We hire out ground-care machines and repair them in our own depots.
Our customers need a remote control tracked lawn mower for banks and rough grass where nobody should ride or walk.

1. Volume: 400 machines a year.
2. Cut 800 mm wide in one pass, wholly between the tracks. Cutting height set by radio from 40 to 180 mm.
3. Work on slopes of up to 45 degrees: up, down and across. Hold still there with the power off.
4. Travel at 2.2 km/h or more uphill, and 4.5 km/h on the level.
5. Nominal ground pressure no higher than 15 kPa, so that wet banks aren't torn up.
6. Fit a trailer bed 1,600 mm long and 1,500 mm wide, under a cover 850 mm high. The trailer carries 420 kg.
7. Run on petrol for 90 minutes of mowing per filling, on any lean within item 3.
8. Make its own electricity, 24 V and 2,500 W. Sites and depots offer no charging.
9. Stand rain, clippings, hidden stones and outdoor storage. Blade tips stay within the 96.5 m/s limit for mowers.
10. Stop when the radio signal is lost, and have a stop control on the machine.
11. Carry our front attachments, which use four M10 bolts, put in from above in one row, 135 and 220 mm each side of the middle.
12. Wearing parts and drives must come off with hand tools. Downtime and repairs are at our cost.
13. Price aim: 9,000 euros ex works, with no more than 40,000 euros of tooling in all.

We expect a maker of agricultural or municipal machines, with machining, plate and sheet work, welding, painting and assembly, and the usual suppliers of castings, forgings, mouldings, extrusions, rubber, hydraulics and electronics.

## Design

## What a 45-degree bank asks

My mass target is 330 kg, but adding up the pieces gives about 372 kg. I size the drives for the heavier figure until a machine is weighed.

- Climbing, with rolling resistance of 0.1: 372 × 9.81 × (sin 45° + 0.1 cos 45°) = 2,840 N, or 1,420 N a track.
- Holding still: 372 × 9.81 × sin 45° / 2 = 1,290 N a track.
- One wheel may meet a stone with the whole machine on it: 3,650 N.

## Where engine, drives and lift go

| Choice | Taken | Alternative | Why it loses |
|---|---|---|---|
| Track drive | Electric gearmotor each side | Hydrostatic pumps and motors | Climbing takes 2,840 N × 0.72 m/s = 2.0 kW at the ground. At an assumed 65% efficiency, the engine would give 3.1 kW on every climb, besides 4.2 kW for the 2,500 W asked for anyway: all that it has |
| Engine | On the cutting deck, shaft down | On the frame, with a belt to the cutter | Over 310 mm between shafts, 170 mm of deck travel could tilt the belt by 29 degrees |
| Lift | Cranks at front and rear, joined by a tie bar | One lifting point at each guide post | The engine stands 150 mm ahead of the posts, so its weight would rack the bushings |
| Deck | Laser-cut disc and rolled rim, welded | Pressed shell | By my estimate, a press tool for an 860 mm deck would use up the tooling budget |

The engine on the deck has a price: the lift raises about 92 kg, and every cable and hose to it must follow.

## Eight hundred millimetres between two tracks

From the middle outward: blade tips at 400 mm, deck rim at 430, lift screws' heads at 471, and the track from 480 to 660. That makes 1,320 mm overall. Only 9 mm remains between the screw heads and the track. If stones jam there in trials, the tracks must move outward, for which the trailer leaves 180 mm.

The frame's nose, corners and rails are 60 × 60 × 3 box tube, and the welded rear box closes the ring. The straight nose is drilled for the attachments, and a crush sleeve is welded in flush at each hole; without it the tube would give way before the bolts were tight. The front legs are welded to the rails and the rear legs to the rails and a cross tube; outriggers from them carry the track beams.

## Track drive

A stock 180 × 72 × 44 rubber track runs on a 12-tooth sprocket. Pitch diameter is 12 × 72 / π = 275 mm.

| Per side | Needed | Available |
|---|---|---|
| Climbing 45 degrees | 1,420 N × 0.1375 m = 195 N m | 4 N m × 60 × 0.9 = 216 N m rated, 275 peak |
| Reducer | 195 N m | 250 N m rated, 400 peak |
| Holding | 1,290 N × 0.1375 m = 177 N m | Spring brake, 4 N m × 60 = 240 N m |

Rated torque therefore climbs the full 45 degrees straight up; steering's extra pull must be worked out against the 275 N m peak. A motor of 3.2 N m and 50 A would give 173 N m and climb about 38 degrees, and anything steeper would be short-time work. At 4 N m a motor draws 50 × 4 / 3.2 = 63 A, so its driver is rated for 70. At 3,000 rpm the speed is 50 × 0.864 m a minute, or 2.6 km/h. Field weakening to 5,800 rpm gives 5.0 km/h on the level.

The sprocket's middle stands 79 mm out from the reducer's mounting face. A tube from the rear leg keeps the 9.5 mm motor plate upright under that overhang.

Each wheel turns on two sealed 6204 bearings, with about 6.5 kN of static capacity each. A stone under one tread, 47 mm from the middle, puts 3,650 × 90 / 86 = 3,800 N on the nearer one. The fit bolts' 13 mm shanks carry the axle: 3,650 × 112 / 130 = 3,150 N, or 24 MPa on 133 mm². The idler's fork slides back 44 mm, and the track's guide teeth pass it at 34, so a track comes off without dismantling a wheel.

## Cutter, generator and one engine

The engine's governor is set and sealed at 2,250 rpm without load. At a radius of 400 mm the tips then run at 94 m/s. A setting of 2,300 rpm would leave 4 rpm to the limit, and an engine runs faster without load. Under load I assume 2,150 rpm, where 32 N m gives 7.2 kW.

Two blades swing on bolts, so they yield to stones. Each pulls with 0.54 kg × 0.31 m × (236 rad/s)² = 9.3 kN. On the bolt's 17 mm shank that is 41 MPa in shear.

At 4,600 rpm the generator gives 28 V × 90 A = 2,520 W. At an assumed 60% efficiency it takes 4.2 kW, which leaves only 3.0 kW for cutting at full charge. Pulleys of 160 and 80 mm turn it at 4,300 rpm under load. I use two matched XPA belts, because I estimate about 3 kW for one; the belt supplier must confirm this.

## Raising the deck

Two 30 mm chromed posts in plain bronze bushings take the side force. On each side, an actuator pushes a tie bar between two bell cranks, and drop links carry the deck. At the top of travel each actuator needs 450 N × 165 / 74 mm = 1,000 N, of 2,500. The travel uses 95 of its 100 mm stroke. Its self-locking screw holds the height, and a potentiometer on each side lets the controller keep the deck level.

The starter conduit, generator leads, fuel hose and throttle cable cross to the deck in free loops held by P-clips, so no terminal or barb takes the travel. The throttle cable's loop ends at its stop on the engine.

## Petrol and current on a lean

The tank holds about 7 litres. It has a tap at each end, and a gravity tee shuts the uphill branch. The cap is sealed, and a roll-over valve lets the tank breathe. On a 45-degree side slope, a tank over about 60% full shuts it, so a valve at each end must replace it.

Two 24 V batteries lie in the rear box. The stop button is in series with the coils of the contactor and the relays, so it cuts drives and lift, drops the brakes and earths the ignition.

## Pieces and how they are made

At 400 machines a year, laser programs, saw stops and simple patterns keep tooling low.

| Pieces | Material | Process and what it asks |
|---|---|---|
| Frame tubes, legs, deck arms | S235 | Sawn and welded; closed tubes need vents |
| Cheeks, motor plates, lift plates | S235 | Laser; pin and bush holes reamed |
| Deck top, rim, ribs, engine bed | S235 | Laser, rolled or folded, welded |
| Box tub, lid and vent hoods | DC01 | Laser and folded |
| Tank | DC01 | Shell punched and folded, ends laser cut, TIG welded |
| Rollers, idlers, sprockets | Ductile iron | Sand cast with draft and cored hubs; seats turned |
| Axles, cutter hub, pins | C45 | Turned, zinc plated |
| Carrier; blades | S355; 450 HB wear steel | Laser; carrier reamed, blades ground |
| Guide posts | Hardened shafting | Sawn, tapped, chromed |
| Pulleys; rail saddles | 6061-T6; 6063-T6 | Turned; sawn from extrusion |
| Skirt, gasket, foam | Rubber, NBR, foam | Steel-rule die |

Tracks, gearmotors, engine, generator, actuators, bearings and electrical units are bought. Only the control board, of FR4, is our own.

## Building it, and getting back in

Frame and deck are welded and powder coated first. Wheels and gearmotors go on the beams, and the tank on the rear box. The deck is completed on a bench with engine, belts and cutter, then raised into the frame and pinned to the lift. Electrics and tracks follow.

For repair, each gearmotor hangs on four bolts, which are reached once track and sprocket are off. The generator slides 20 mm forward to free its belts. Their hatch is in two halves, so it comes off with the cutter in place.

## Check against the brief

| Need | Verdict |
|---|---|
| 400 a year | Not shown: welding and assembly hours must be worked out |
| Cut and height | Met: 800 mm, 30 to 200 mm for 40 to 180. Below 55 mm the skirt's flaps trail on the ground. At 30 mm crank arm and drop link lie almost in line, so the lower end switch must be set to the 40 mm asked for |
| 45-degree slope | Met by calculation for climbing straight up: 195 against 216 N m rated. Each motor then gives 195 / (60 × 0.9) = 3.6 N m and draws 50 × 3.6 / 3.2 = 56 A. Of the 112 A for both, the generator should give 90; half of the batteries' 41 Ah covers the other 22 A for about 55 minutes. If its current falls with its speed, to 90 × 4,300 / 4,600 = 84 A, they must cover 28 A, and last about 44 minutes. Grip, tipping and engine oiling to be tested. Grip must reach tan 45° = 1.0, or the tracks need spikes. The centre of gravity must be worked out, and the engine's supplier must allow 45 degrees for oil and carburettor |
| Holding | Brakes met by calculation: 240 against 177 N m. Grip is open, as above |
| Speed | Met by calculation: 2.6 km/h (2.2 asked) up to 45 degrees, within rated torque, and 5.0 km/h (4.5) on the level; at 45 degrees to be tested |
| Ground pressure | Met: 3,650 N / (2 × 1.017 × 0.18 m²) = 10 kPa, of 15 |
| Trailer | Met: 1,420 × 1,320 × 762 mm in 1,600 × 1,500 × 850, about 372 kg of 420 |
| 90 minutes | Missed across a 45-degree slope, where a full tank can't breathe until it has a valve at each end. Otherwise to be tested; about 1.9 hours at an assumed 3.6 l/h, or 1.7 with the nose 45 degrees down, where 0.7 l stays below the taps |
| 24 V, 2,500 W | To be measured, and missed if current falls with speed: 28 V × 84 A = 2,350 W at 4,300 rpm. A 75 mm generator pulley must then restore 2,150 × 160 / 75 = 4,590 rpm. The belts' rating must be confirmed too |
| Rain, clippings, stones | To be tested, as is outdoor storage; each vent has a filter, and a hood 88 mm wide over its 60 mm. A brow at the vent's corner would cover only 10 mm of them |
| Tip speed | Met by calculation: 94 m/s, of 96.5, with the governor sealed at 2,250 rpm without load. The power and current left are to be measured. Overspeed without load is to be tested, and must stay within 53 rpm |
| Stopping | Missed for the cutter: there is no blade brake, so it runs down by itself. Stop button and fail-safe receiver fitted; to be tested. A spring brake on the engine's flywheel, held off by current, must halt engine and cutter together at every stop or loss of signal. Whether one fits has to be worked out with the engine's supplier, and its stopping time is to be measured. The model doesn't have this brake, and mustn't be released without it |
| Attachments | Fit met: four 11 mm holes at the given places, which lean 6 degrees with the nose. Their crush sleeves let the bolts be tightened fully. As the sleeves close these holes to the tube, the nose has a drain hole of its own, where the frame is lowest. Carrying the load is to be tested |
| Hand-tool repair | Met for blades, belts, wheels, tracks and gearmotors. Missed for the wheels' bearings and the lift's bushes, which need a press. I therefore put wheels with axle and bearings fitted, and lift plates with bushes, on the depots' spares list, to exchange whole; the buyer has yet to be asked |
| Price and tooling | Not costed; both must be before release. Stock tracks, laser-cut plate, the welded deck and sand casting serve it |

There is no brake resistor either. On a long descent with full batteries, the drives brake into the motor windings and the mower slows down. A 45-degree descent at 2.6 km/h returns 2,320 N × 0.72 m/s = 1.7 kW; unless the motors' supplier confirms that heat, a resistor must be added.

design.py (build123d, millimetres) builds the pieces and their assembly, and ends with product, the parts list, where each made piece names the folder of its shop programs. Its other words: bodies: what moves as one, the first standing still; joins: how the copies of a body hold; joints: a tree, each at 0 in the pose drawn; loops: pins that close a linkage; couples: gears, screws, belts and cables; rolls: how it runs on the floor; cables: drawn only; order: each copy with the way it comes from, and how far; show: about six seconds of the product at work; along: threaded on before the wire is fixed; yearly: how many are made in a year; spec: the ratings, loads, sizes and flows of such a product; drives: what moves each axis; tools: tool points with their payload. Part 1 of 5:

FILE: design.py
"""Radio-controlled tracked slope mower, 800 mm cut.

It is laid out in its own frame, +x to its left side and +y to its rear, and stands turned by STANCE, with its rear toward +x.
"""

import functools
import math

from build123d import *


def sind(angle):
    return math.sin(math.radians(angle))


def cosd(angle):
    return math.cos(math.radians(angle))


def tand(angle):
    return math.tan(math.radians(angle))


LEFT, RIGHT = 1, -1
SIDES = (LEFT, RIGHT)
SIDE_NAMES = {LEFT: "left", RIGHT: "right"}
X, Y, Z = Vector(1, 0, 0), Vector(0, 1, 0), Vector(0, 0, 1)
CUT = Mode.SUBTRACT
STANCE = Rot(0, 0, -90)
LEAD_IN, SLIP = 0.5, 0.02  # chamfer at a fit; play of a hub on its keyed shaft
VENT_D, VENT_AT = 6, 15  # vents of closed tubes

# Stock sheet and plate
GA16, GA14, GA13, GA11 = 1.52, 1.9, 2.28, 3.04
PLATE5, PLATE6, PLATE8, PLATE10, PLATE13, PLATE16 = 4.76, 6.35, 7.94, 9.53, 12.7, 15.88
CLEAR = {3: 3.4, 4: 4.5, 6: 6.6, 8: 9, 10: 11, 12: 13, 16: 17.5}  # clearance holes by thread
WASHER = {6: (6.4, 12, 1.6), 8: (8.4, 16, 1.6), 10: (10.5, 20, 2), 12: (13, 24, 2.5), 16: (17, 30, 3)}  # ISO 7089
THICK_WASHER = {8: (8.4, 23, 4), 12: (13, 35, 5)}  # DIN 6340, hardened
CLINCH = {4: (5.4, 7.9, 2), 6: (8.7, 11, 4)}  # self-clinching nuts: hole, body, height
WELD_NUT = (10.5, 14, 6.5)  # DIN 929 M8: hole, flats, height
HEXAGON = {4: (7, 2.8, 3.2, 5), 6: (10, 4, 5.2, 7), 8: (13, 5.3, 6.8, 9.2), 10: (16, 6.4, 8.4, 11.4), 12: (18, 7.5, 10.8, 14.4), 16: (24, 10, 14.8, 19.6)}  # flats, head, nut, locknut

# Tube frame: one flat ring, pitched nose down
RAKE = 6
NOSE_Y, NOSE_Z = -700, 410
TUBE, TUBE_WALL, TUBE_R = 60, 3, 6
NOSE_HALF, RAIL_OUT, CORNER_TURN = 320, 430, 55
RAIL_IN, RAIL_X = RAIL_OUT - TUBE, RAIL_OUT - TUBE / 2
CORNER_LENGTH = (RAIL_OUT - NOSE_HALF) / cosd(CORNER_TURN)
RAIL_START = CORNER_LENGTH * sind(CORNER_TURN)
NOSE_MITRE, RAIL_MITRE = CORNER_TURN / 2, (90 - CORNER_TURN) / 2
NOSE_HOLES, RAIL_HOLES = (-220, -135, 135, 220), (205, 265)  # for attachments; the rails' also vent the frame
NOSE_BOLT_X = -270
CRUSH_D, CRUSH_L = {8: 14, 10: 17, 12: 20}, TUBE - TUBE_WALL
CRUSH_HOLE = {size: d + 0.5 for size, d in CRUSH_D.items()}
LEG_DEEP, LEG_WALL, FRONT_LEG_AT, FRONT_LEG_LENGTH, LEG_MITRE = 40, 3, 316, 335, 45
LEG_OUT = RAIL_OUT + LEG_DEEP
GUSSET, GUSSET_UNDER = (34, 64), 54  # out from the rail, forward from the front leg; its underside below the rail's top
REAR_LEG_Y, REAR_LEG_Z = 320, (160, 510)
CROSS_Z = 415
ARM, ARM_WALL = 40, 3  # square tube of the outriggers and deck arms
FRAME = Pos(0, NOSE_Y, NOSE_Z) * Rot(RAKE, 0, 0)


def station(y):
    """How far along the pitched frame the rail's middle line passes y."""
    return (y - NOSE_Y - TUBE / 2 * sind(RAKE)) / cosd(RAKE)


def rail_z(y):
    """Height of the rail's middle line."""
    return NOSE_Z + station(y) * sind(RAKE) - TUBE / 2 * cosd(RAKE)


# Rubber track 180 x 72 x 44
TRACK_X, TRACK_W, LINKS = 570, 180, 44
BAND_IN, BAND_OUT = 10, 8  # rubber inside and outside the steel cords
SEAM_W, SEAM_DEEP = 2, 1  # groove round each sidewall, on the line of the cords
LUGS, LUG_H, LUG_BASE, LUG_TOP, LUG_GAP, LUG_START = 36, 22, 52, 20, 16, 30
GUIDE_GAP, GUIDE_W, GUIDE_H, GUIDE_L, WINDOW_L = 24, 70, 24, 28, 42
BAND_Z = LUG_H + BAND_OUT + BAND_IN

# Wheels: (y, z) of their axles
ROLLER_R, REAR_R, TOP_R, IDLER_R = 60, 80, 52, 110
TEETH, PITCH = 12, 72
SPROCKET_R = TEETH * PITCH / 2 / math.pi - BAND_IN
SPROCKET, IDLER = (542, 297), (-559.5, 210)
ROLLERS = [(y, BAND_Z + ROLLER_R) for y in (-440, -210, 100, 375)]
REAR_WHEEL = (577, BAND_Z + REAR_R)
TOP_Y = 25
WRAPPED = [(ROLLERS[0], ROLLER_R), (REAR_WHEEL, REAR_R), (SPROCKET, SPROCKET_R), (IDLER, IDLER_R)]


def wrap(wheels, offset=0.0):
    """The straight runs of a belt that lies anticlockwise round the wheels: (start, end, outward normal)."""
    runs = []
    for (a, ra), (b, rb) in zip(wheels, wheels[1:] + wheels[:1]):
        a, b = Vector(a), Vector(b)
        angle = math.atan2(b.Y - a.Y, b.X - a.X) - math.acos((ra - rb) / (b - a).length)
        out = Vector(math.cos(angle), math.sin(angle))
        runs.append((a + out * (ra + offset), b + out * (rb + offset), out))
    return runs


TOP_RUN, _, TOP_NORMAL = wrap(WRAPPED, -TOP_R)[2]
TOP_ROLLER = (TOP_Y, TOP_RUN.Y - (TOP_Y - TOP_RUN.X) * TOP_NORMAL.X / TOP_NORMAL.Y)
AXLES = [*ROLLERS, REAR_WHEEL, TOP_ROLLER, IDLER]
BEARING_BORE, BEARING_D, BEARING_W, BEARING_RING = 20, 47, 14, 28.6  # 6204-2RS
HUB_HALF, HUB_R, HUB_BORE = 50, 29, 32
SEAT = HUB_HALF - BEARING_W
HOUSING_D = BEARING_D - 0.02  # the outer rings turn, so they are tight: N7
AXLE_SEAT = BEARING_BORE - 0.02  # the inner rings stand still: they slide on, and are clamped endwise
TREAD_IN, TREAD_OUT, TREAD_T, WAIST_R = 38, 56, 8, 22
FLANK_R, FLANK_DRAFT = 32, 8
WEB_HOLES, WEB_HOLE = 6, {ROLLER_R: (42, 18), REAR_R: (52, 25)}  # by the wheel's radius: how far out, diameter
AXLE_D, AXLE_HALF, AXLE_THREAD, AXLE_DRILL = 25, 64, 31, 37
FIT_D, FIT_L, AXLE_BOLT = 13, 14.5, 35  # DIN 609 M12: its plain shank passes the cheek, pilots in the axle and takes the wheel's load
AXLE_HOLE, AXLE_PILOT, AXLE_PILOT_L = FIT_D + 0.2, FIT_D + 0.1, 9
SPACER_D, SPACER_BORE, SPACER_CHAMFER = 28, AXLE_SEAT - 0.03, 1  # pressed on, so that wheel, axle and spacers are handled as one
DISC_HALF, WEB_HALF, RIM_W, CAST_DRAFT, SPOKES = 10, 6.5, 11, 2, 6
TOOTH_H, TOOTH_ROOT, TOOTH_TIP, TIP_STOCK = 15, 32, 14, 1.5
SPROCKET_HUB_R, SPROCKET_HALF = 32, 27
SPROCKET_WINDOWS = ((52, 13), (86, 25))  # (radius, size) of the two ends of a window
SPROCKET_EYES = (99, 12)
IDLER_WINDOWS, IDLER_EYES = ((48, 11), (73, 21)), (85, 9)
END_WASHER_D, END_WASHER_T = 44, PLATE10

# Track beams
BEAM_HALF = 65
AXLE_PLAY = 0.25  # a side, to go in between the coated cheeks, which are welded on gauge bars; the bolts draw it up
SPACER_L = BEAM_HALF - HUB_HALF - AXLE_PLAY
INNER_X, OUTER_X = TRACK_X - BEAM_HALF - PLATE5, TRACK_X + BEAM_HALF
BEAM_Z, BEAM_Y = 170, (-380, 440)
BEAM_TOP = BEAM_Z + GA11
UPRIGHT_W = 44
CHEEK = [  # y, z, corner radius
    (-470, 62, 24), (-425, 54, 30), (-345, 94, 70), (-275, 88, 50), (-205, 56, 50), (-50, 94, 90), (20, 94, 60), (98, 58, 50), (150, 66, 40), (195, 96, 50),
    (280, 98, 60), (380, 58, 40), (432, 90, 30), (588, 82, 26), (612, 122, 26), (578, 156, 30), (470, 168, 60), (398, 175, 12), (378, 216, 30), (312, 252, 80),
    (243, 270, 60), (114, 260, 24), (78, 208, 10), (TOP_Y + UPRIGHT_W / 2, 208, 5), (TOP_Y + UPRIGHT_W / 2, TOP_ROLLER[1] + 22, 14), (TOP_Y - UPRIGHT_W / 2, TOP_ROLLER[1] + 22, 14),
    (TOP_Y - UPRIGHT_W / 2, 210, 5), (-42, 212, 8), (-54, 258, 20), (-88, 278, 26), (-222, 214, 60), (-300, 173, 40), (-445, 173, 30), (-472, 138, 30)]
OUTRIGGERS = [(-352, 145), (REAR_LEG_Y, BEAM_TOP + ARM / 2)]
LASHING, LASHING_D, LASHING_BORE, LASHING_FLANGE = (-92, 238), 32, 26, 40
LASHING_PLAY, LASHING_END, LASHING_FLANGE_T = 0.8, 5, 3
LASHING_LENGTH = 2 * (BEAM_HALF + PLATE5) + LASHING_PLAY
CIRCLIP_D, CIRCLIP_T, CIRCLIP_GROOVE = 30.3, 1.5, 1.6  # DIN 471 32
BLANK_SCREW = (29, 158)
FORK_Y, FORK_Z, FORK_NOSE = -394, (177, 241), 30
FORK_BACK = FORK_Y - IDLER[0]
GUIDE_TUBE, GUIDE_Y, GUIDE_END_H = 50.8, (-350, -185), 48  # the fork goes 44 back; the track's guide teeth pass the idler at 34
GUIDE_Z = BEAM_TOP + GUIDE_TUBE / 2
SHANK_Y = (FORK_Y, -230)
TENSION_BOLT, TENSION_Z, TENSION_BOSS = 100, 252, 17  # over the guide tube and ahead of the cheeks' hump, where a spanner swings

# Track drive: planetary reducer, brushless motor and brake in line
DRIVE_X = INNER_X - PLATE10
REDUCER_D, REDUCER_L, REDUCER_PILOT, REDUCER_PCD, RATIO = 125, 105, 80, 104, 60
MOTOR_D, MOTOR_L, BRAKE_D, BRAKE_L, ROTOR_SHAFT = 120, 150, 100, 48, 14
SHAFT_D, SHAFT_COLLAR = 30, 38
SHAFT_KEY = (8, 7, 45, 4)  # DIN 6885: wide, high, long, deep in the shaft
SHOULDER = TRACK_X - SPROCKET_HALF - DRIVE_X
MOTOR_PLUG_X, MOTOR_FLANGE_T, MOTOR_PILOT, MOTOR_KEY = 257, 10, 70, (5, 5, 25, 3)
MOTOR_SCREWS = [(a * 51, b * 51) for a in SIDES for b in SIDES]
REDUCER_BOLTS = [(a * REDUCER_PCD / 2 * cosd(45), b * REDUCER_PCD / 2 * sind(45)) for a in SIDES for b in SIDES]
BRACE_X, BRACE_Y, BRACE_Z = DRIVE_X - TUBE / 2, (REAR_LEG_Y + TUBE / 2, 580), 206  # a tube from the rear leg keeps the motor plate upright

# Deck
DECK_Y, DECK_Z, DECK_R, RIM_H = -215, 190, 430, 85
DECK_TRAVEL = (-80, 90)  # cutting heights of 30 to 200; under 55 the skirt's flaps trail on the ground
RIM_IN = DECK_R - GA13
SKIRT_T, SKIRT_Z, SKIRT_SLIT, SKIRTS, FLAPS, STRIP_H, SKIRT_SCREW_Z = 5, (55, 135), 5, 4, 5, 24, 122
FLAP_ANGLE = 360 / SKIRTS / FLAPS
FLAP_ANGLES = [(k - (FLAPS - 1) / 2) * FLAP_ANGLE for k in range(FLAPS)]
SKIRT_ANGLES = [k * 360 / SKIRTS for k in range(SKIRTS)]
SKIRT_ARC = 360 / SKIRTS - 0.6
STRIP_ARC, STRIP_R = SKIRT_ARC - 8, RIM_IN - 0.8 * SKIRT_T - GA11  # it squeezes the rubber by a fifth
BED_HALF, BED_H, BED_FRONT, BED_R = 120, 55, -322, 5
BED_Z = DECK_Z + BED_H
ENGINE_BOLTS = [(a * 80, b * 80) for a in SIDES for b in SIDES]
ENGINE_PILOT, PULLEY_HOLE, ACCESS_HOLE, BELT_SLOT, HATCH_HOLE, GENERATOR_HOLE = 89, 190, 26, 110, 52, 88
HATCH_SEAM = 0.5
HATCH = [(HATCH_SEAM / 2, -104, 3), (110, -104, 12), (110, 110, 40), (84, 375, 30), (HATCH_SEAM / 2, 375, 3)]  # one of two like plates that shut the belt's opening
HATCH_HOLES = [(56, -92), (100, 42), (70, 170), (50, 358)]
HATCH_SCREWS = [(s * x, y) for s in SIDES for x, y in HATCH_HOLES]
GENERATOR_Y, GENERATOR_D, GENERATOR_H, GENERATOR_FOOT = 95, 135, 140, 12
GENERATOR_BOLTS = [(a * 88, b * 32) for a in SIDES for b in SIDES]
GENERATOR_SLIDE = (-20, 29)  # to lay the belts on, and to take them up (DIN 7753)
JACK_BOLT, JACK_Y, JACK_UP, JACK_LUG = 80, -14, 18, 30  # the screw that pushes the generator back
COVER_Y, COVER_Z, COVER_SCREW_Y, COVER_SCREW_Z, SHEET_R = (0, 170), 400, (35, 140), 224, 2
POST_X, POST_Y, POST_D, POST_L = 320, -65, 30, 420
POST_TOP_THREAD, POST_FOOT_THREAD = (12, 10.2, 22, 28), (16, 14, 26, 33)  # size, core, depth of thread and of drill
FOOT, FOOT_BOLTS = (50, 110), (-40, 40)
FOOT_HOLE, FOOT_HEAD_HOLE = 14, 35  # let each post be set to its bushing by 3 each way
RIB_W, RIB_H, RIB_R = 60, 28, 3  # a channel under each foot, from the deck arm to the rim
POST_Z = DECK_Z + PLATE10
BUSH_D, BUSH_L, BUSH_FLANGE, BUSH_FLANGE_T, BUSH_PCD = 45, 123, 74, 10, 60  # the outside of an LMF30L
BUSH_PLAY = 0.15
BUSH_BOLTS = [(a * BUSH_PCD / 2 * cosd(45), b * BUSH_PCD / 2 * sind(45)) for a in SIDES for b in SIDES]
BRACKET_Z, BRACKET_W, BRACKET_REACH, BRACKET_BOLTS = (385, 480), 90, 94, (-12, 12)

# Cutter and generator drive
CRANK_D, CRANK_L, CRANK_THREAD, CRANK_BOLT = 25.4, 80, 11.11, 76.2  # 1 inch engine shaft, 7/16-20 UNF
CRANK_KEY = (6.35, 6.35, 58, 3.6)
GENERATOR_SHAFT, GENERATOR_KEY = 17, (5, 5, 20, 3)
PULLEY_TOP, PULLEY_L, BELTS = BED_Z - 14, 28, 2
ENGINE_PULLEY, GENERATOR_PULLEY = 160, 80  # datum diameters
PULLEY_RECESS = {ENGINE_PULLEY: 50, GENERATOR_PULLEY: 30}  # for the cutter hub, and for the generator's washer
VEE_W, VEE_DEEP, VEE_OVER, VEE_PITCH, VEE_EDGE, BELT_H, BELT_ANGLE = 11, 13.8, 2.75, 15, 10, 10, 36  # ISO 4183 SPA grooves
VEE_ANGLES = {ENGINE_PULLEY: 38, GENERATOR_PULLEY: 34}
GROOVES = [-VEE_EDGE - k * VEE_PITCH for k in range(BELTS)]  # from a pulley's top
PULLEY_RIM = VEE_EDGE - GROOVES[-1]
CARRIER_Z, CUTTER_HUB_D, CUTTER_FLANGE, CUTTER_FLANGE_T, CUTTER_PILOT, CUTTER_PILOT_L = 125, 45, 94, 14, 40, 8.5
CUTTER_HUB_L, CUTTER_FILLET = PULLEY_TOP - PULLEY_L - CARRIER_Z, 4
CARRIER_BOLTS = [(a * 25, b * 25) for a in SIDES for b in SIDES]
CUT_R, BLADE_PIVOT, BLADE_W, BLADE_EDGE, BLADE_ANGLE, BLADE_LAND = 400, 250, 70, 105, 25, 0.6
BLADE_L = math.sqrt(CUT_R**2 - (BLADE_W / 2) ** 2) - BLADE_PIVOT
BLADE_SHOULDER, BLADE_SHOULDER_L, BLADE_BOLT = 26, 7.2, 35
BLADE_FIT, BLADE_FIT_L = 17, 7.5  # the bolt's plain shank, in the carrier's reamed hole
CARRIER_UNDER = CARRIER_Z - PLATE8

# Deck lift: two bell cranks a side, a tie bar, two drop links and an actuator
PIVOTS = [(y, rail_z(y)) for y in (-295, 55)]
UPPER_ARM, LOWER_ARM, LOWER_DROP = 85, 175, 21
ARM_END = (LOWER_ARM * cosd(LOWER_DROP), -LOWER_ARM * sind(LOWER_DROP))
SPAN = (PIVOTS[1][0] - PIVOTS[0][0], PIVOTS[1][1] - PIVOTS[0][1])
LUGS_AT = [(-157, 248), (-157 + SPAN[0], 248 + SPAN[1])]
TOP_PINS = [(y, z + UPPER_ARM) for y, z in PIVOTS]
LOW_PINS = [(y + ARM_END[0], z + ARM_END[1]) for y, z in PIVOTS]
LINK_L = math.dist(LOW_PINS[0], LUGS_AT[0])
LINK_LEAN = math.degrees(math.atan2(LUGS_AT[0][0] - LOW_PINS[0][0], LOW_PINS[0][1] - LUGS_AT[0][1]))
PIVOT_D, PIVOT_L, PIVOT_HEAD, PIN_D, PIN_L, LINK_W = 20, 10.5, (32, 3), 12, 12, 32
LINER_WALL, LINER_L, LINER_GRIP = 1, 10, 0.05  # ISO 3547 wrapped bushes
SLEEVE_BORE = 12.2  # sleeves and bushes of the pivots
SADDLE_W, SADDLE_X = 46, RAIL_OUT + PLATE8
JOURNAL_X = SADDLE_X + PIVOT_HEAD[1]
CRANK_X = JOURNAL_X + (PIVOT_L - PLATE10) / 2
PIN_X = CRANK_X + PLATE10
LIFT_X = PIN_X + PIN_L / 2
LINK_X = LIFT_X - PLATE10 / 2
ACTUATOR_Z, ROD_PIN_Y, EAR_PIN_Y = 620, -180, 312
CLEVIS_PIN, CLEVIS_HOLE, PIN_HEAD, PIN_END = 10, 10.1, (16, 3), 4
CLIP_D, CLIP_GROOVE = 8, 1.1  # DIN 6799 8
TIE_EYE = (ROD_PIN_Y - TOP_PINS[0][0], ACTUATOR_Z - TOP_PINS[0][1])
ACTUATOR_BOX, ACTUATOR_L, ROD_D, ROD_L, CLEVIS_D, CLEVIS_FLATS, CLEVIS_GAP = 62, (36, 280), 34, 335, 42, 30, 11
LIFT_MOTOR_AT, LIFT_MOTOR_D, LIFT_MOTOR_L = 76, 58, 100
EAR_Z = REAR_LEG_Z[1] + PLATE5
# Section of the ribbed saddles, from the rail's top outer corner: outward, up, corner radius
SADDLE = [(0, -60, 0.5), (PLATE8, -60, 2), (PLATE8, -51, 1), (4.5, -49, 1), (4.5, -45, 1), (PLATE8, -43, 1), (PLATE8, -17, 1), (4.5, -15, 1), (4.5, -11, 1), (PLATE8, -9, 1),
          (PLATE8, 11, 6), (-10, 11, 1), (-12, 6, 1), (-18, 6, 1), (-20, 11, 1), (-32, 11, 1), (-34, 6, 1), (-40, 6, 1), (-42, 11, 1), (-54, 11, 3), (-54, 0, 0.5), (0, 0, 1)]

# Hand throttle on the right rail
THROTTLE_HALF, THROTTLE_Y, THROTTLE_Z, THROTTLE_L, THROTTLE_LEAN, KNOB_D = 13, 130, 560, 174, 6, 56
THROTTLE_PAD, THROTTLE_HOLES, THROTTLE_FOOT = (64, 36), (-18, 18), 5
THROTTLE_X = PLATE10 + THROTTLE_HALF - RAIL_IN
THROTTLE_SCREWS = [(y, rail_z(y)) for y in (THROTTLE_Y + d * cosd(RAKE) for d in THROTTLE_HOLES)]

# Rear box and tank
BOX_Y, BOX_Z, ROOF_Y, ROOF_SLOPE, LIP_H = (405, 625), (375, 630), (318, 485), 30, 20
FLOOR_Z, WALL_Y = BOX_Z[0] + GA14, BOX_Y[0] + GA14
LID_REAR = BOX_Y[1] + GA16
EAVE_Z = BOX_Z[1] - (LID_REAR - ROOF_Y[1]) * tand(ROOF_SLOPE)
BOX_FLANGE, BOX_REAR_Z, LID_SKIRT_Z, LID_HALF = 34, 538, 508, RAIL_OUT - 0.5
LID_SCREWS, LID_SCREW_Y, REAR_SCREWS, REAR_SCREW_Z = (-345, -115, 115, 345), 426, (-300, 0, 300), 523
DRAINS, DRAIN_D = [(s * 205, 420) for s in SIDES], 6
BOX_SIDE = [(REAR_LEG_Y + TUBE / 2, BOX_Z[0], 1), (LID_REAR, BOX_Z[0], 4), (LID_REAR, EAVE_Z, 4), (ROOF_Y[1], BOX_Z[1], 4), (ROOF_Y[0], BOX_Z[1], 4), (298, 596, 6), (304, 560, 6), (REAR_LEG_Y + TUBE / 2, 522, 6)]
VENT, VENT_W, VENT_SLOTS, VENT_PITCH, VENT_SLOT = (500, 498), 60, 5, 11, 7
HOOD_HALF, HOOD_TOP, HOOD_FOOT, HOOD_OUT, HOOD_HOLE = 44, 50, -29, 20, 10  # about the vent; the holes let the fan's upper screws pass
FAN, FAN_T, FAN_HOLES = 80, 25, [(a * 35.75, b * 35.75) for a in SIDES for b in SIDES]  # 80 mm fan
FILTER_T, FILTER_CORNER, FAN_SPACER = 5, 18, (4.3, 8)
SEAL, SEAL_SQUEEZE = 4, 1.25
GASKET_W, GASKET_T, GASKET_GAP = 28, 2, 1.6  # between lid and front flange
FLANGE_Z = BOX_Z[1] - GA16 - GASKET_GAP
GAUGE, GAUGE_SIZE = (440, 590), (48, 24)
STOP_X, DISPLAY_X, AERIAL_X, PANEL_DOWN = 0, 125, 360, 58
SWITCH_X, SWITCH_Z, SWITCH_DEEP = -315, 480, 44  # in the rear wall, so that no heavy lead hangs on the lid
PANEL_HOLE, AERIAL_HOLE, DISPLAY_SIZE = 22.3, 12.3, (62, 28)  # 22 mm control units
TANK_HALF, TANK_Y, TANK_Z, TANK_EAR = 330, (325, BOX_Y[0]), (CROSS_Z + TUBE / 2, 595), 26
TANK_BOLTS = [(a * (TANK_HALF + 14), z) for a in SIDES for z in (465, 530)]
DIAMONDS, DIAMOND, DIAMOND_R, DIAMOND_H = (-120, 0, 120), 62, 6, 3
NECK, NECK_D, NECK_BORE, NECK_L, NECK_THREAD, CAP_D = (280, 362), 42, 34, 42, 18, 74
NECK_RELIEF = 1.5
# A tap at each end of the tank, and between them a tee whose weighted poppets shut the uphill branch
FUEL_Y, OUTLET_X, OUTLET_D, OUTLET_BORE, OUTLET_L = 378, 300, 22, 10, 14
TAP_WASHER, TAP_SPIGOT = (10.4, 16, 1.5), (11, 0, 22)
TAP_Z = TANK_Z[0] - OUTLET_L - TAP_WASHER[2]
TEE_D, TEE_HALF, TEE_Z, TEE_SCREWS = 24, 30, 358, [(s * 17, 422) for s in SIDES]
TEE_SPIGOTS = [*((X * s * TEE_HALF, X * s) for s in SIDES), (-Y * (TEE_D / 2 - 1), -Y)]
HOSE_D, HOSE_SHORT, SPIGOT_D, SPIGOT_L, HOSE_CLIP_W = 10, 3, 5.5, 18, 7  # for hose 5 x 10
# The cap is sealed; the tank breathes through a roll-over valve in the middle of its roof
BREATHER_HOLE, BREATHER_SPIGOT = 20, (7, 0, 9)

# In the box
BATTERY, BATTERY_Y, TRAY_H, PAD_T, STRAP_W, STRAP_FOOT = (181, 154, 167), 515, 22, 8, 40, 30
PAD_FREE = 12  # foam, squeezed by a third
BATTERY_Z = FLOOR_Z + GA14
BATTERY_TOP = BATTERY_Z + BATTERY[2]
BATTERY_X = (BATTERY[0] + PAD_T) / 2
STRAP_X = BATTERY_X + BATTERY[0] / 2 + 0.3
STRAP_BOLT_X = STRAP_X + 20
POLES = {"plus": (60, -60), "minus": (-60, -35)}
POLE_D, POLE_H = 16, 16
# Units on the floor: middle, size, and the distance of the two M4 screws along y
DRIVER_AT, DRIVER, DRIVER_SCREWS = (MOTOR_PLUG_X, 540), (70, 130, 55), 144
CONTACTOR_AT, CONTACTOR, CONTACTOR_SCREWS = (-322, 484), (44, 64, 60), 78
FUSE_AT, FUSE, FUSE_SCREWS = (-385, 489), (28, 76, 45), 88
BOARD_FUSE_AT, BOARD_FUSE, BOARD_FUSE_SCREWS = (SWITCH_X, 574), (22, 48, 30), 62
GENERATOR_FUSE_AT, STARTER_FUSE_AT, LINK_FUSE, LINK_FUSE_SCREWS = (-410, 579), (-360, 579), (26, 50, 45), 64
RECEIVER_AT, RECEIVER, RECEIVER_SCREWS = (416, 577), (22, 48, 18), 62
UNIT_FOOT = 3
UNIT_SCREWS = [(x, y + s * pitch / 2) for (x, y), pitch in ((DRIVER_AT, DRIVER_SCREWS), ((-DRIVER_AT[0], DRIVER_AT[1]), DRIVER_SCREWS), (CONTACTOR_AT, CONTACTOR_SCREWS),
                                                            (FUSE_AT, FUSE_SCREWS), (BOARD_FUSE_AT, BOARD_FUSE_SCREWS), (GENERATOR_FUSE_AT, LINK_FUSE_SCREWS),
                                                            (STARTER_FUSE_AT, LINK_FUSE_SCREWS), (RECEIVER_AT, RECEIVER_SCREWS)) for s in SIDES]
BOARD_AT, BOARD, BOARD_T, STANDOFF_D, STANDOFF_L = (352, 520), (100, 150), 1.6, 4.2, 10
BOARD_R = 3
BOARD_HOLES = [(a * (BOARD[0] / 2 - 5), b * (BOARD[1] / 2 - 5)) for a in SIDES for b in SIDES]
BOARD_Z = BOX_Z[0] + STANDOFF_L
BOARD_PLUGS = {"supply": (-33, -64), "right driver": (-17, -64), "contactor": (-2, -64), "engine": (13, -64), "gauge": (38, -46), "fan": (38, -28), "receiver": (38, -10),
               "right lift": (38, 17), "left lift": (38, 52), "left driver": (-42, -30), "stop": (-42, -16), "display": (-42, -5), "lift supply": (-40, 40)}
FLOOR_GLANDS, SOCKETS = [(s * MOTOR_PLUG_X, 432) for s in SIDES], [(385, 600), (-402, 600)]
(GENERATOR_GLAND_X, GENERATOR_GLAND_Z), (CONDUIT_X, CONDUIT_Z) = (-402, 554), (-354, 580)
BIG_GLAND, CONDUIT_GLAND, GLAND_NECK = (32, 36), (25, 30), 9  # thread, flats
PHASE_D, MAIN_D, CONDUIT_D = 7, 9, 17  # over the insulation of 10 mm2, of 16 or 25 mm2, and of the engine's cable
GENERATOR_PAIR = 10  # from one of its leads to the other
MOTOR_LANES, GENERATOR_LANES = [(a * 4.5, b * 4.5) for a in SIDES for b in SIDES], [(s * GENERATOR_PAIR / 2, 0) for s in SIDES]  # holes in the glands' inserts
SOCKET_D, SOCKET_FLATS, SOCKET_FLANGE, SOCKET_THREAD, SOCKET_DEEP, PLUG_L = 16, 20, 3, 9, 14, 38
CONDUIT_RUN = (Vector(CONDUIT_X, 290, CONDUIT_Z), Vector(-140, 272, 545))  # its fixed stretch in front of the tank
CONDUIT_WAY = (CONDUIT_RUN[1] - CONDUIT_RUN[0]).normalized()
CORRUGATION, CORRUGATED_TO = 7, 156
BEND_R = 3.1  # of a cable, in diameters

# What crosses from the frame to the deck hangs in a service loop; DIN 3016 P-clips on weld studs hold its ends
CROSS_FRONT, CROSS_UNDER, THROTTLE_CABLE_D = REAR_LEG_Y - TUBE / 2, CROSS_Z - TUBE / 2, 5
P_CLIP_W, P_CLIP_WALL, P_CLIP_TAIL, P_CLIP_REACH, CLIP_STUD_L = 15, 2.5, 2, 15, 12
LOOP_R = {CONDUIT_D: 80, MAIN_D: 50, HOSE_D: 100, THROTTLE_CABLE_D: 50}


# ---------------------------------------------------------------- sketches and features


def outline(corners, plane=Plane.XY):
    """A polygon of (u, v) or (u, v, corner radius)."""
    with BuildSketch(plane) as sketch:
        Polygon(*[c[:2] for c in corners], align=None)
        for r in {c[2] for c in corners if len(c) > 2 and c[2]}:
            spots = [c[:2] for c in corners if c[2:] == (r,)]
            fillet([v for v in sketch.vertices() if any(math.dist((v.X, v.Y), spot) < 1e-4 for spot in spots)], r)
    return sketch.sketch


def strip(path, t, r, plane):
    """Section of a bent sheet that lies to the left of the path, with inside radius r."""
    path = [Vector(p) for p in path]
    ways = [(b - a).normalized() for a, b in zip(path, path[1:])]
    near, far = [], []
    for point, before, after in zip(path, ways[:1] + ways, ways + ways[-1:]):
        turn = before.cross(after).Z
        other = point + Z.cross(before + after) * (t / (1 + before.dot(after)))
        radii = (0, 0) if abs(turn) < 1e-9 else (r + t, r) if turn > 0 else (r, r + t)
        near.append((point.X, point.Y, radii[0]))
        far.append((other.X, other.Y, radii[1]))
    return outline(near + far[::-1], plane)


def belt_face(wheels, offset=0.0, plane=Plane.XY):
    """All that a belt round the wheels encloses."""
    runs = wrap(wheels, offset)
    with BuildSketch(plane) as sketch:
        with BuildLine():
            for (start, end, _), (onward, _, _) in zip(runs, runs[1:] + runs[:1]):
                Line(start, end)
                TangentArc(end, onward, tangent=end - start)
        make_face()
    return sketch.sketch


def tube_section(w, h, wall, plane):
    with BuildSketch(plane) as sketch:
        RectangleRounded(w, h, TUBE_R)
        RectangleRounded(w - 2 * wall, h - 2 * wall, TUBE_R - wall, mode=CUT)
    return sketch.sketch


def turn(profile, mode=Mode.ADD, plane=Plane.XZ):
    """Revolves (radius, height) corners about the plane's second axis."""
    revolve(outline(profile, plane), Axis(plane.origin, plane.y_dir), mode=mode)


def block(xs, ys, zs, r=0, mode=Mode.ADD):
    """A block between the limits, its upright edges rounded."""
    corners = [(xs[0], ys[0], r), (xs[1], ys[0], r), (xs[1], ys[1], r), (xs[0], ys[1], r)]
    extrude(outline(corners, Plane.XY.offset(zs[0])), zs[1] - zs[0], dir=Z, mode=mode)


def barrel(at, way, d, length, mode=Mode.ADD):
    with Locations(Plane(at, z_dir=way)):
        Cylinder(d / 2, length, align=(Align.CENTER, Align.CENTER, Align.MIN), mode=mode)


def bore(at, way, d, length):
    barrel(at, way, d, length, CUT)


def holes(places, d):
    """Through holes along z."""
    with Locations(*[(*p, 0) for p in places]):
        Hole(d / 2, depth=1000)


def tapped_end(z, way, d, core, thread, drilled):
    """A blind thread on the axis, and the drilled hole under it."""
    turn([(0, z), (d / 2, z), (d / 2, z + way * thread), (core / 2, z + way * thread), (core / 2, z + way * drilled), (0, z + way * (drilled + core / 2 * tand(31)))], CUT)


def spigot(at, way, deep):
    """A hose spigot, whose passage runs that deep into what it stands on; it is drawn with the hose's end over its barb"""
    barrel(Vector(at) - way * 2, way, SPIGOT_D, SPIGOT_L + 2)
    barrel(Vector(at) + way * HOSE_SHORT, way, HOSE_D, SPIGOT_L - HOSE_SHORT)
    bore(Vector(at) - way * deep, way, SPIGOT_D - 2, deep + SPIGOT_L)


def hexagon(flats, z0, z1):
    """A hexagon with chamfered corners."""
    with BuildPart() as part:
        with BuildSketch(Plane.XY.offset(z0)):
            RegularPolygon(flats / 2, 6, major_radius=False)
        extrude(amount=z1 - z0)
        tip, edge = flats * 0.58, flats * 0.062
        turn([(0, z0), (flats / 2 - 0.01, z0), (tip, z0 + edge), (tip, z1 - edge), (flats / 2 - 0.01, z1), (0, z1)], Mode.INTERSECT)
    return part.part


def keyseat(d, key, z):
    """The seat of a parallel key on the +x side of a shaft, about height z."""
    with BuildSketch(Plane.YZ.offset(d / 2 - key[3])) as seat:
        with Locations((0, z)):
            SlotOverall(key[2], key[0], rotation=90)
    extrude(seat.sketch, key[1], mode=CUT)


def keyway_top(d, key):
    return round(d / 2 - key[3] + key[1] + 0.3, 2)


def keyway(d, key):
    block((0, keyway_top(d, key)), (-(key[0] + SLIP) / 2, (key[0] + SLIP) / 2), (-200, 200), mode=CUT)


def ring(bore_d, d, length):
    with BuildPart() as part:
        turn([(bore_d / 2, 0), (d / 2, 0), (d / 2, length), (bore_d / 2, length)])
    return part.part


def plate(corners, t, *drilled):
    """A flat piece from its outline; drilled: (places, diameter)."""
    with BuildPart() as part:
        extrude(outline(corners), t, dir=Z)
        for places, d in drilled:
            holes(places, d)
    return part.part


def oblong(w, h, r=0):
    return [(-w / 2, -h / 2, r), (w / 2, -h / 2, r), (w / 2, h / 2, r), (-w / 2, h / 2, r)]


def square_tube(size, wall, length):
    with BuildPart() as part:
        extrude(tube_section(size, size, wall, Plane.XY), length)
    return part.part


# ---------------------------------------------------------------- frame


def mitre(at, normal):
    """Keeps what lies behind the saw cut."""
    split(bisect_by=Plane(at, z_dir=normal), keep=Keep.BOTTOM)


def make_nose_tube():
    """Along x, about its own middle; the front is -y."""
    half = NOSE_HALF - TUBE / 2 * tand(NOSE_MITRE)
    with BuildPart() as part:
        extrude(tube_section(TUBE, TUBE, TUBE_WALL, Plane.YZ), half + TUBE, both=True)
        for s in SIDES:
            mitre((s * half, 0, 0), (s, tand(NOSE_MITRE), 0))
        holes([(x, 0) for x in NOSE_HOLES], CLEAR[10])
        for x in NOSE_HOLES:
            bore((x, 0, 0), Z, CRUSH_HOLE[10], TUBE)
        bore((0, -20, 0), -Z, VENT_D, TUBE)  # drains the frame at its lowest
        bore((NOSE_BOLT_X, -TUBE, 0), Y, CLEAR[12], TUBE)
        bore((NOSE_BOLT_X, 0, 0), Y, CRUSH_HOLE[12], TUBE)
    return part.part


def make_corner_tube():
    """Along x from the nose to the rail; the outside is -y."""
    with BuildPart() as part:
        extrude(tube_section(TUBE, TUBE, TUBE_WALL, Plane.YZ), CORNER_LENGTH)
        mitre((0, -TUBE / 2, 0), (-1, tand(NOSE_MITRE), 0))
        mitre((CORNER_LENGTH, -TUBE / 2, 0), (1, tand(RAIL_MITRE), 0))
    return part.part


RAIL_CROSS_HOLES = [*((station(y), CLEAR[12]) for y, _ in PIVOTS), *((station(POST_Y) + d, CLEAR[8]) for d in BRACKET_BOLTS)]


def rail(side):
    """Along y, from the nose's front face."""
    with BuildPart() as part:
        extrude(tube_section(TUBE, TUBE, TUBE_WALL, Plane.XZ), station(BOX_Y[0]) + TUBE, dir=Y)
        mitre((side * TUBE / 2, RAIL_START, 0), (-side * tand(RAIL_MITRE), -1, 0))
        mitre((0, station(BOX_Y[0]), 0), (0, 1, -tand(RAKE)))
        holes([(0, y) for y in RAIL_HOLES], CLEAR[10])
        for y, d in RAIL_CROSS_HOLES:
            bore((-TUBE, y, 0), X, d, 2 * TUBE)
        for y, _ in PIVOTS:
            bore((0, station(y), 0), -X * side, CRUSH_HOLE[12], TUBE)
        for d in BRACKET_BOLTS:
            bore((0, station(POST_Y) + d, 0), X * side, CRUSH_HOLE[8], TUBE)
    return part.part


def make_left_rail():
    return rail(LEFT)


def make_right_rail():
    return rail(RIGHT)


def make_crush_sleeve():
    return ring(CLEAR[12], CRUSH_D[12], CRUSH_L)


def make_saddle_sleeve():
    return ring(CLEAR[8], CRUSH_D[8], CRUSH_L)


def make_nose_sleeve():
    return ring(CLEAR[10], CRUSH_D[10], CRUSH_L)


def make_throttle_pad():
    return plate(oblong(*THROTTLE_PAD, 3), PLATE10, ([(d, 0) for d in THROTTLE_HOLES], 6))


def make_front_leg():
    """Hangs from the rail's top; +x is outboard."""
    with BuildPart() as part:
        extrude(tube_section(LEG_DEEP, TUBE, LEG_WALL, Plane.XY), -FRONT_LEG_LENGTH)
        mitre((-LEG_DEEP / 2, 0, 0), (tand(LEG_MITRE), 0, 1))
    return part.part


def make_leg_cap():
    return plate(oblong(LEG_DEEP / cosd(LEG_MITRE) - 1, TUBE - 1, TUBE_R), GA11)


def make_leg_gusset():
    """About the corner between the rail and the front leg."""
    out, forward = GUSSET
    return plate([(0, 0), (out, 0), (out, -6, 3), (6, -forward, 3), (0, -forward)], PLATE6)


def make_rear_leg():
    with BuildPart() as part:
        extrude(tube_section(LEG_DEEP, TUBE, LEG_WALL, Plane.XY), REAR_LEG_Z[1] - REAR_LEG_Z[0])
    return part.part


def make_leg_top():
    return plate(oblong(LEG_DEEP - 1, TUBE - 1, TUBE_R), PLATE5)


def make_actuator_ear():
    """About the actuator's rear pin."""
    foot, middle = EAR_Z - ACTUATOR_Z, REAR_LEG_Y - EAR_PIN_Y
    return plate([(middle - 25, foot), (middle + 25, foot), (15, 15, 13), (-15, 15, 13)], PLATE10, ([(0, 0)], CLEVIS_HOLE))


def make_cross_tube():
    with BuildPart() as part:
        extrude(tube_section(TUBE, TUBE, TUBE_WALL, Plane.XY), RAIL_OUT, both=True)
        bore((0, 0, 0), -Y, VENT_D, TUBE)
    return part.part


def make_outrigger():
    with BuildPart() as part:
        extrude(tube_section(ARM, ARM, ARM_WALL, Plane.XY), OUTER_X - LEG_OUT)
        bore((0, 0, VENT_AT), -Y, VENT_D, ARM)
    return part.part


@functools.cache
def cheek():
    return plate(CHEEK, PLATE5, (AXLES[:-1], AXLE_HOLE), ([LASHING], LASHING_D + LASHING_PLAY))


def make_outer_cheek():
    with BuildPart() as part:
        add(cheek())
        holes([BLANK_SCREW], CLEAR[8])
    return part.part


def make_inner_cheek():
    with BuildPart() as part:
        add(cheek())
        with BuildSketch():
            with Locations(*[(y, z + 0.25) for y, z in OUTRIGGERS]):  # the tubes rest on the lower edges
                RectangleRounded(ARM + 0.5, ARM + 0.5, TUBE_R - 1)
        extrude(amount=PLATE5, mode=CUT)
    return part.part


def make_beam_top():
    return plate(oblong(2 * BEAM_HALF, BEAM_Y[1] - BEAM_Y[0], 2), GA11)


def make_motor_plate():
    """About the sprocket's axis."""
    front, foot = REAR_LEG_Y + ARM / 2 - SPROCKET[0], 142 - SPROCKET[1]
    corners = [(front, foot, 4), (20, foot, 10), (74, -50, 40), (74, 74, 55), (-62, 74, 50), (-105, -75, 40), (front, -84, 6)]
    return plate(corners, PLATE10, ([(0, 0)], REDUCER_PILOT + 0.4), (REDUCER_BOLTS, CLEAR[10]))


def make_motor_brace():
    with BuildPart() as part:
        extrude(tube_section(TUBE, LEG_DEEP, LEG_WALL, Plane.XY), BRACE_Y[1] - BRACE_Y[0])
        bore((0, 0, VENT_AT), -Y, VENT_D, TUBE)
    return part.part


def make_guide_tube():
    return square_tube(GUIDE_TUBE, PLATE5, GUIDE_Y[1] - GUIDE_Y[0])


def make_guide_end():
    """About the guide tube, which it shuts but for a vent; it spans the beam from cheek to cheek"""
    foot = -GUIDE_TUBE / 2
    return plate([(-BEAM_HALF, foot), (BEAM_HALF, foot), (BEAM_HALF, foot + GUIDE_END_H, 4), (-BEAM_HALF, foot + GUIDE_END_H, 4)], PLATE5, ([(0, 0)], VENT_D))


def make_guide_collar():
    """Stands on the beam over the guide tube's mouth, and carries the tension bolt."""
    notch, bolt_at = GUIDE_TUBE / 2 + 0.3, TENSION_Z - BEAM_TOP
    half = [(notch, GUIDE_TUBE, TUBE_R - 1), (notch, 0), (BEAM_HALF - 8, 0), (BEAM_HALF - 8, 10, 4), (TENSION_BOSS, bolt_at + TENSION_BOSS, 14)]
    return plate([*half, *((-c[0], *c[1:]) for c in half[::-1])], PLATE16, ([(0, bolt_at)], 16))


def make_fork_arm():
    """About the idler's axis."""
    low, high = (z - IDLER[1] for z in FORK_Z)
    return plate([(-FORK_NOSE, low, 14), (FORK_BACK - 2, low, 2), (FORK_BACK - 2, high, 2), (-FORK_NOSE, high, 14)], PLATE6, ([(0, 0)], AXLE_HOLE))


def make_fork_back():
    """About the shank; the tension bolt bears on its tongue."""
    low, high, bolt_at = (z - GUIDE_Z for z in (*FORK_Z, TENSION_Z))
    half = [(BEAM_HALF, low), (BEAM_HALF, high), (2 * TENSION_BOSS, high, 10), (TENSION_BOSS, bolt_at + TENSION_BOSS, 10)]
    return plate([*half, *((-c[0], *c[1:]) for c in half[::-1])], PLATE13)


def make_fork_shank():
    return square_tube(ARM, ARM_WALL, SHANK_Y[1] - SHANK_Y[0])


def make_lashing_sleeve():
    """z = 0 under its flange."""
    r, inside, groove = LASHING_D / 2, LASHING_BORE / 2, -LASHING_LENGTH
    with BuildPart() as part:
        turn([(inside, LASHING_FLANGE_T), (LASHING_FLANGE / 2 - 1, LASHING_FLANGE_T), (LASHING_FLANGE / 2, LASHING_FLANGE_T - 1), (LASHING_FLANGE / 2, 0), (r, 0), (r, groove), (CIRCLIP_D / 2, groove),
              (CIRCLIP_D / 2, groove - CIRCLIP_GROOVE), (r, groove - CIRCLIP_GROOVE), (r, groove - LASHING_END + 1), (r - 1, groove - LASHING_END), (inside, groove - LASHING_END)])
    return part.part


def make_circlip():
    with BuildPart() as part:
        add(ring(CIRCLIP_D, 38, CIRCLIP_T))
        block((10, 25), (-2, 2), (0, CIRCLIP_T), mode=CUT)
    return part.part


# ---------------------------------------------------------------- running gear


def hub_inside():
    """Half of the bore of a wheel, from the hub's face inward."""
    return [(HOUSING_D / 2 + LEAD_IN, HUB_HALF), (HOUSING_D / 2, HUB_HALF - LEAD_IN), (HOUSING_D / 2, SEAT), (HUB_BORE / 2, SEAT)]


def both_ends(half):
    """A profile that is the same on both sides of z = 0."""
    return [*half, *((p[0], -p[1], *p[2:]) for p in half[::-1])]


def roller_flank(r):
    """The cast waist and the flank that faces the guide teeth."""
    return [(WAIST_R, 20, 6), (FLANK_R, TREAD_IN - (r - FLANK_R) * tand(FLANK_DRAFT), 6), (r, TREAD_IN)]

def roller(r):
    with BuildPart() as part:
        turn(both_ends([*roller_flank(r), (r, TREAD_OUT - 1), (r - 1, TREAD_OUT), (r - TREAD_T, TREAD_OUT), (r - TREAD_T, HUB_HALF), *hub_inside()]))
        if r in WEB_HOLE:
            with PolarLocations(WEB_HOLE[r][0], WEB_HOLES):
                Hole(WEB_HOLE[r][1] / 2, depth=2 * TREAD_OUT)
    return part.part


def make_track_roller():
    return roller(ROLLER_R)


def make_rear_wheel():
    return roller(REAR_R)


def make_top_roller():
    return roller(TOP_R)


def spoked(rim, rim_r, hub_r, hub_half, windows, eyes):
    """A cast disc with a hub and a raised rim, drafted from its middle plane, with windows between forked spokes."""
    step = DISC_HALF - WEB_HALF
    with BuildPart() as part:
        extrude(rim, DISC_HALF, dir=Z, taper=CAST_DRAFT)
        with BuildSketch() as openings:
            with PolarLocations(0, SPOKES):
                add(belt_face([((at, 0), r) for at, r in windows]))
            with PolarLocations(eyes[0], SPOKES, start_angle=180 / SPOKES):
                Circle(eyes[1])
        for opening in openings.faces():
            extrude(opening, DISC_HALF, dir=Z, taper=-CAST_DRAFT, mode=CUT)
        turn([(0, WEB_HALF), (rim_r - RIM_W - step / 2, WEB_HALF, 3), (rim_r - RIM_W, DISC_HALF), (0, DISC_HALF)], CUT)
        turn([(0, 0), (hub_r + 5, 0), (hub_r + 5, WEB_HALF), (hub_r + (hub_half - WEB_HALF) * tand(CAST_DRAFT), WEB_HALF, 2.5), (hub_r, hub_half), (0, hub_half)])
        mirror(about=Plane.XY)
    return part.part


def idler_casting(stock=0.0):
    with BuildSketch() as rim:
        Circle(IDLER_R + stock + 0.5)
    return spoked(rim.sketch, IDLER_R, HUB_R + 1, HUB_HALF + stock, IDLER_WINDOWS, IDLER_EYES)


def make_idler():
    with BuildPart() as part:
        add(idler_casting())
        Cylinder(IDLER_R, 2 * HUB_HALF, mode=Mode.INTERSECT)
        turn(both_ends([(0, HUB_HALF), *hub_inside()]), CUT)
    return part.part


def sprocket_casting(stock=0.0):
    root, tip = math.sqrt(SPROCKET_R**2 - (TOOTH_ROOT / 2) ** 2), SPROCKET_R + TOOTH_H + TIP_STOCK
    with BuildSketch() as rim:
        Circle(SPROCKET_R)
        with PolarLocations(0, TEETH):
            add(outline([(root - 4, -TOOTH_ROOT / 2 - 2), (tip, -TOOTH_TIP / 2, 5), (tip, TOOTH_TIP / 2, 5), (root - 4, TOOTH_ROOT / 2 + 2)]))
        fillet([v for v in rim.vertices() if abs(Vector(v).length - SPROCKET_R) < 0.01 and abs(v.Y) > 1], 4)
    return spoked(rim.sketch, SPROCKET_R, SPROCKET_HUB_R, SPROCKET_HALF + stock, SPROCKET_WINDOWS, SPROCKET_EYES)


def make_sprocket():
    r = (SHAFT_D + SLIP) / 2
    with BuildPart() as part:
        add(sprocket_casting())
        Cylinder(SPROCKET_R + TOOTH_H, 2 * SPROCKET_HALF, mode=Mode.INTERSECT)
        turn(both_ends([(0, SPROCKET_HALF), (r + LEAD_IN, SPROCKET_HALF), (r, SPROCKET_HALF - LEAD_IN)]), CUT)
        keyway(SHAFT_D, SHAFT_KEY)
    return part.part


def make_axle():
    r, pilot = AXLE_SEAT / 2, AXLE_PILOT / 2  # seats for the 6204
    with BuildPart() as part:
        turn(both_ends([(AXLE_D / 2, SEAT), (r, SEAT), (r, AXLE_HALF - LEAD_IN), (r - LEAD_IN, AXLE_HALF), (pilot + LEAD_IN, AXLE_HALF), (pilot, AXLE_HALF - LEAD_IN),
                        (pilot, AXLE_HALF - AXLE_PILOT_L), (0, AXLE_HALF - AXLE_PILOT_L)]))
        for s in SIDES:
            tapped_end(s * AXLE_HALF, -s, 12, 10.2, AXLE_THREAD, AXLE_DRILL)
    return part.part


def make_axle_spacer():
    """z = 0 on the bearing's inner ring; the chamfer leads it in between the cheeks."""
    inside, r = SPACER_BORE / 2, SPACER_D / 2
    with BuildPart() as part:
        turn([(inside, LEAD_IN), (inside + LEAD_IN, 0), (r, 0), (r, SPACER_L - SPACER_CHAMFER), (r - SPACER_CHAMFER, SPACER_L), (inside, SPACER_L)])
    return part.part


def ball_row(play=0.0):
    """Balls and cage as one ring"""
    with BuildPart() as part:
        turn([(BEARING_BORE / 2 + 2, 3 - play), (20.5 + play, 3 - play), (20.5 + play, BEARING_W - 3 + play), (BEARING_BORE / 2 + 2, BEARING_W - 3 + play)])
    return part.part


def make_bearing_inner():
    with BuildPart() as part:
        add(ring(BEARING_BORE, BEARING_RING, BEARING_W))
        add(ball_row())
    return part.part


def make_bearing_outer():
    with BuildPart() as part:  # with its two seals
        add(ring(BEARING_RING + 0.6, BEARING_D, BEARING_W))
        add(ball_row(0.03), mode=CUT)
    return part.part


def make_end_washer():
    return ring(CLEAR[12], END_WASHER_D, END_WASHER_T)


def on_track(distance):
    """The place that far along the steel cords from the front roller: x along the track, y inward."""
    runs = wrap(WRAPPED, BAND_IN)
    for (start, end, out), (_, _, onward), (centre, r) in zip(runs, runs[1:] + runs[:1], WRAPPED[1:] + WRAPPED[:1]):
        if distance <= (end - start).length:
            return Location(Plane(start + Z.cross(out) * distance, x_dir=Z.cross(out), z_dir=Z))
        distance -= (end - start).length
        arc = math.radians(out.get_angle(onward)) * (r + BAND_IN)
        if distance <= arc + 1e-6:
            out = out.rotate(Axis.Z, math.degrees(distance / (r + BAND_IN)))
            return Location(Plane(Vector(centre) + out * (r + BAND_IN), x_dir=Z.cross(out), z_dir=Z))
        distance -= arc


TRACK_L = belt_face(WRAPPED, BAND_IN).wire().length
LINK_PLACES = [on_track(k * TRACK_L / LINKS) for k in range(LINKS)]
WINDOW_PLACES = [on_track((k + 0.5) * TRACK_L / LINKS) for k in range(LINKS)]
MESHING = min((p.position - Vector(SPROCKET) for p in WINDOW_PLACES), key=lambda v: (round(v.length), -v.X))
SPROCKET_TURN = math.degrees(math.atan2(MESHING.Y, MESHING.X))


def make_track():
    """In the plane of travel, about its middle."""
    half, top = TRACK_W / 2, -BAND_OUT - LUG_H
    with BuildPart(mode=Mode.PRIVATE) as lug:
        base = [(-LUG_BASE / 2 + 8, LUG_GAP / 2), (LUG_BASE / 2 - 8, LUG_GAP / 2), (LUG_BASE / 2, 34), (LUG_BASE / 2, half - 1), (-LUG_BASE / 2, half - 1), (-LUG_BASE / 2, 34)]
        crown = [(-LUG_TOP / 2 + 3, LUG_GAP / 2 + 12), (LUG_TOP / 2 - 3, LUG_GAP / 2 + 12), (LUG_TOP / 2, 38), (LUG_TOP / 2, half - 8), (-LUG_TOP / 2, half - 8), (-LUG_TOP / 2, 38)]
        loft([outline(base, Plane.XZ.offset(BAND_OUT - 5)), outline(crown, Plane.XZ.offset(-top))], ruled=True)
    with BuildPart(mode=Mode.PRIVATE) as guides:
        for s in SIDES:
            loft([outline([(-length / 2, s * inner), (length / 2, s * inner), (length / 2, s * outer), (-length / 2, s * outer)], Plane.XZ.offset(-up)) for up, length, inner, outer in
                  ((BAND_IN - 1, GUIDE_L, GUIDE_GAP / 2 + 0.5, GUIDE_W / 2), (BAND_IN + GUIDE_H, GUIDE_L / 2, GUIDE_GAP / 2 + 3, GUIDE_W / 2 - 9))], ruled=True)
    with BuildSketch(Plane.XY.offset(half), Plane.XY.offset(SEAM_DEEP - half)) as seams:
        add(belt_face(WRAPPED, BAND_IN + SEAM_W / 2))
        add(belt_face(WRAPPED, BAND_IN - SEAM_W / 2), mode=CUT)
    with BuildPart() as part:
        extrude(belt_face(WRAPPED, BAND_IN + BAND_OUT), half, both=True)
        extrude(belt_face(WRAPPED), half, both=True, mode=CUT)
        chamfer([e for end in (0, -1) for e in part.faces().sort_by(Axis.Z)[end].inner_wires()[0].edges()], 6)
        extrude(seams.sketch, SEAM_DEEP, dir=-Z, mode=CUT)
        add([place * guide for place in LINK_PLACES for guide in guides.solids()]
            + [on_track((LUG_START + (k + row / 2) * TRACK_L / LUGS) % TRACK_L) * Rot(0, 180 * row, 0) * lug.solid() for k in range(LUGS) for row in (0, 1)])
        with Locations(*WINDOW_PLACES):
            with Locations((0, 2.5, 0)):
                Box(WINDOW_L, BAND_IN + BAND_OUT + 7, GUIDE_GAP, mode=CUT)
    return part.part


def make_reducer_housing():
    """z = 0 on its mounting face; the shaft leaves toward +z."""
    r = REDUCER_D / 2
    with BuildPart() as part:
        turn([(SHAFT_COLLAR / 2 + 0.1, 8), (REDUCER_PILOT / 2 - 1, 8), (REDUCER_PILOT / 2, 7), (REDUCER_PILOT / 2, 0), (r, 0), (r, -24), (r - 5, -28), (r - 5, -88), (r, -92), (r, -REDUCER_L),
              (MOTOR_PILOT / 2, -REDUCER_L), (MOTOR_PILOT / 2, 4 - REDUCER_L), (ROTOR_SHAFT, 4 - REDUCER_L), (ROTOR_SHAFT, -80.1), (20.1, -80.1), (20.1, -69.9), (ROTOR_SHAFT, -69.9), (ROTOR_SHAFT, -62),
              (SHAFT_COLLAR / 2 + 6, -62), (SHAFT_COLLAR / 2 + 6, -49.9), (SHAFT_COLLAR / 2 + 0.1, -49.9)])
        with BuildSketch(Plane.XY.offset(-REDUCER_L)):
            RectangleRounded(REDUCER_D + 1, REDUCER_D + 1, 12)
            Circle(MOTOR_PILOT / 2, mode=CUT)
            with Locations(*MOTOR_SCREWS):
                Circle(4, mode=CUT)
        extrude(amount=14)
        for u, v in REDUCER_BOLTS:
            bore((u, v, 0), -Z, 10, 20)
    return part.part


def make_reducer_output():
    end = SHOULDER + 2 * SPROCKET_HALF - 1
    with BuildPart() as part:
        turn([(0, -61.9), (SHAFT_COLLAR / 2 + 5.9, -61.9), (SHAFT_COLLAR / 2 + 5.9, -50), (SHAFT_COLLAR / 2, -50), (SHAFT_COLLAR / 2, SHOULDER), (SHAFT_D / 2, SHOULDER), (SHAFT_D / 2, end - 1), (SHAFT_D / 2 - 1, end), (0, end)])
        bore((0, 0, end), -Z, 12, 26)
        keyseat(SHAFT_D, SHAFT_KEY, SHOULDER + SPROCKET_HALF)
    return part.part


def make_reducer_input():
    with BuildPart() as part:
        barrel((0, 0, 4 - REDUCER_L), Z, 2 * ROTOR_SHAFT - 0.2, REDUCER_L - 66.2)
        barrel((0, 0, -80), Z, 40, 10)  # its bearing
        bore((0, 0, -REDUCER_L), Z, ROTOR_SHAFT + 0.02, 36)
        block((0, keyway_top(ROTOR_SHAFT, MOTOR_KEY)), (-2.51, 2.51), (-REDUCER_L, 36 - REDUCER_L), mode=CUT)
    return part.part
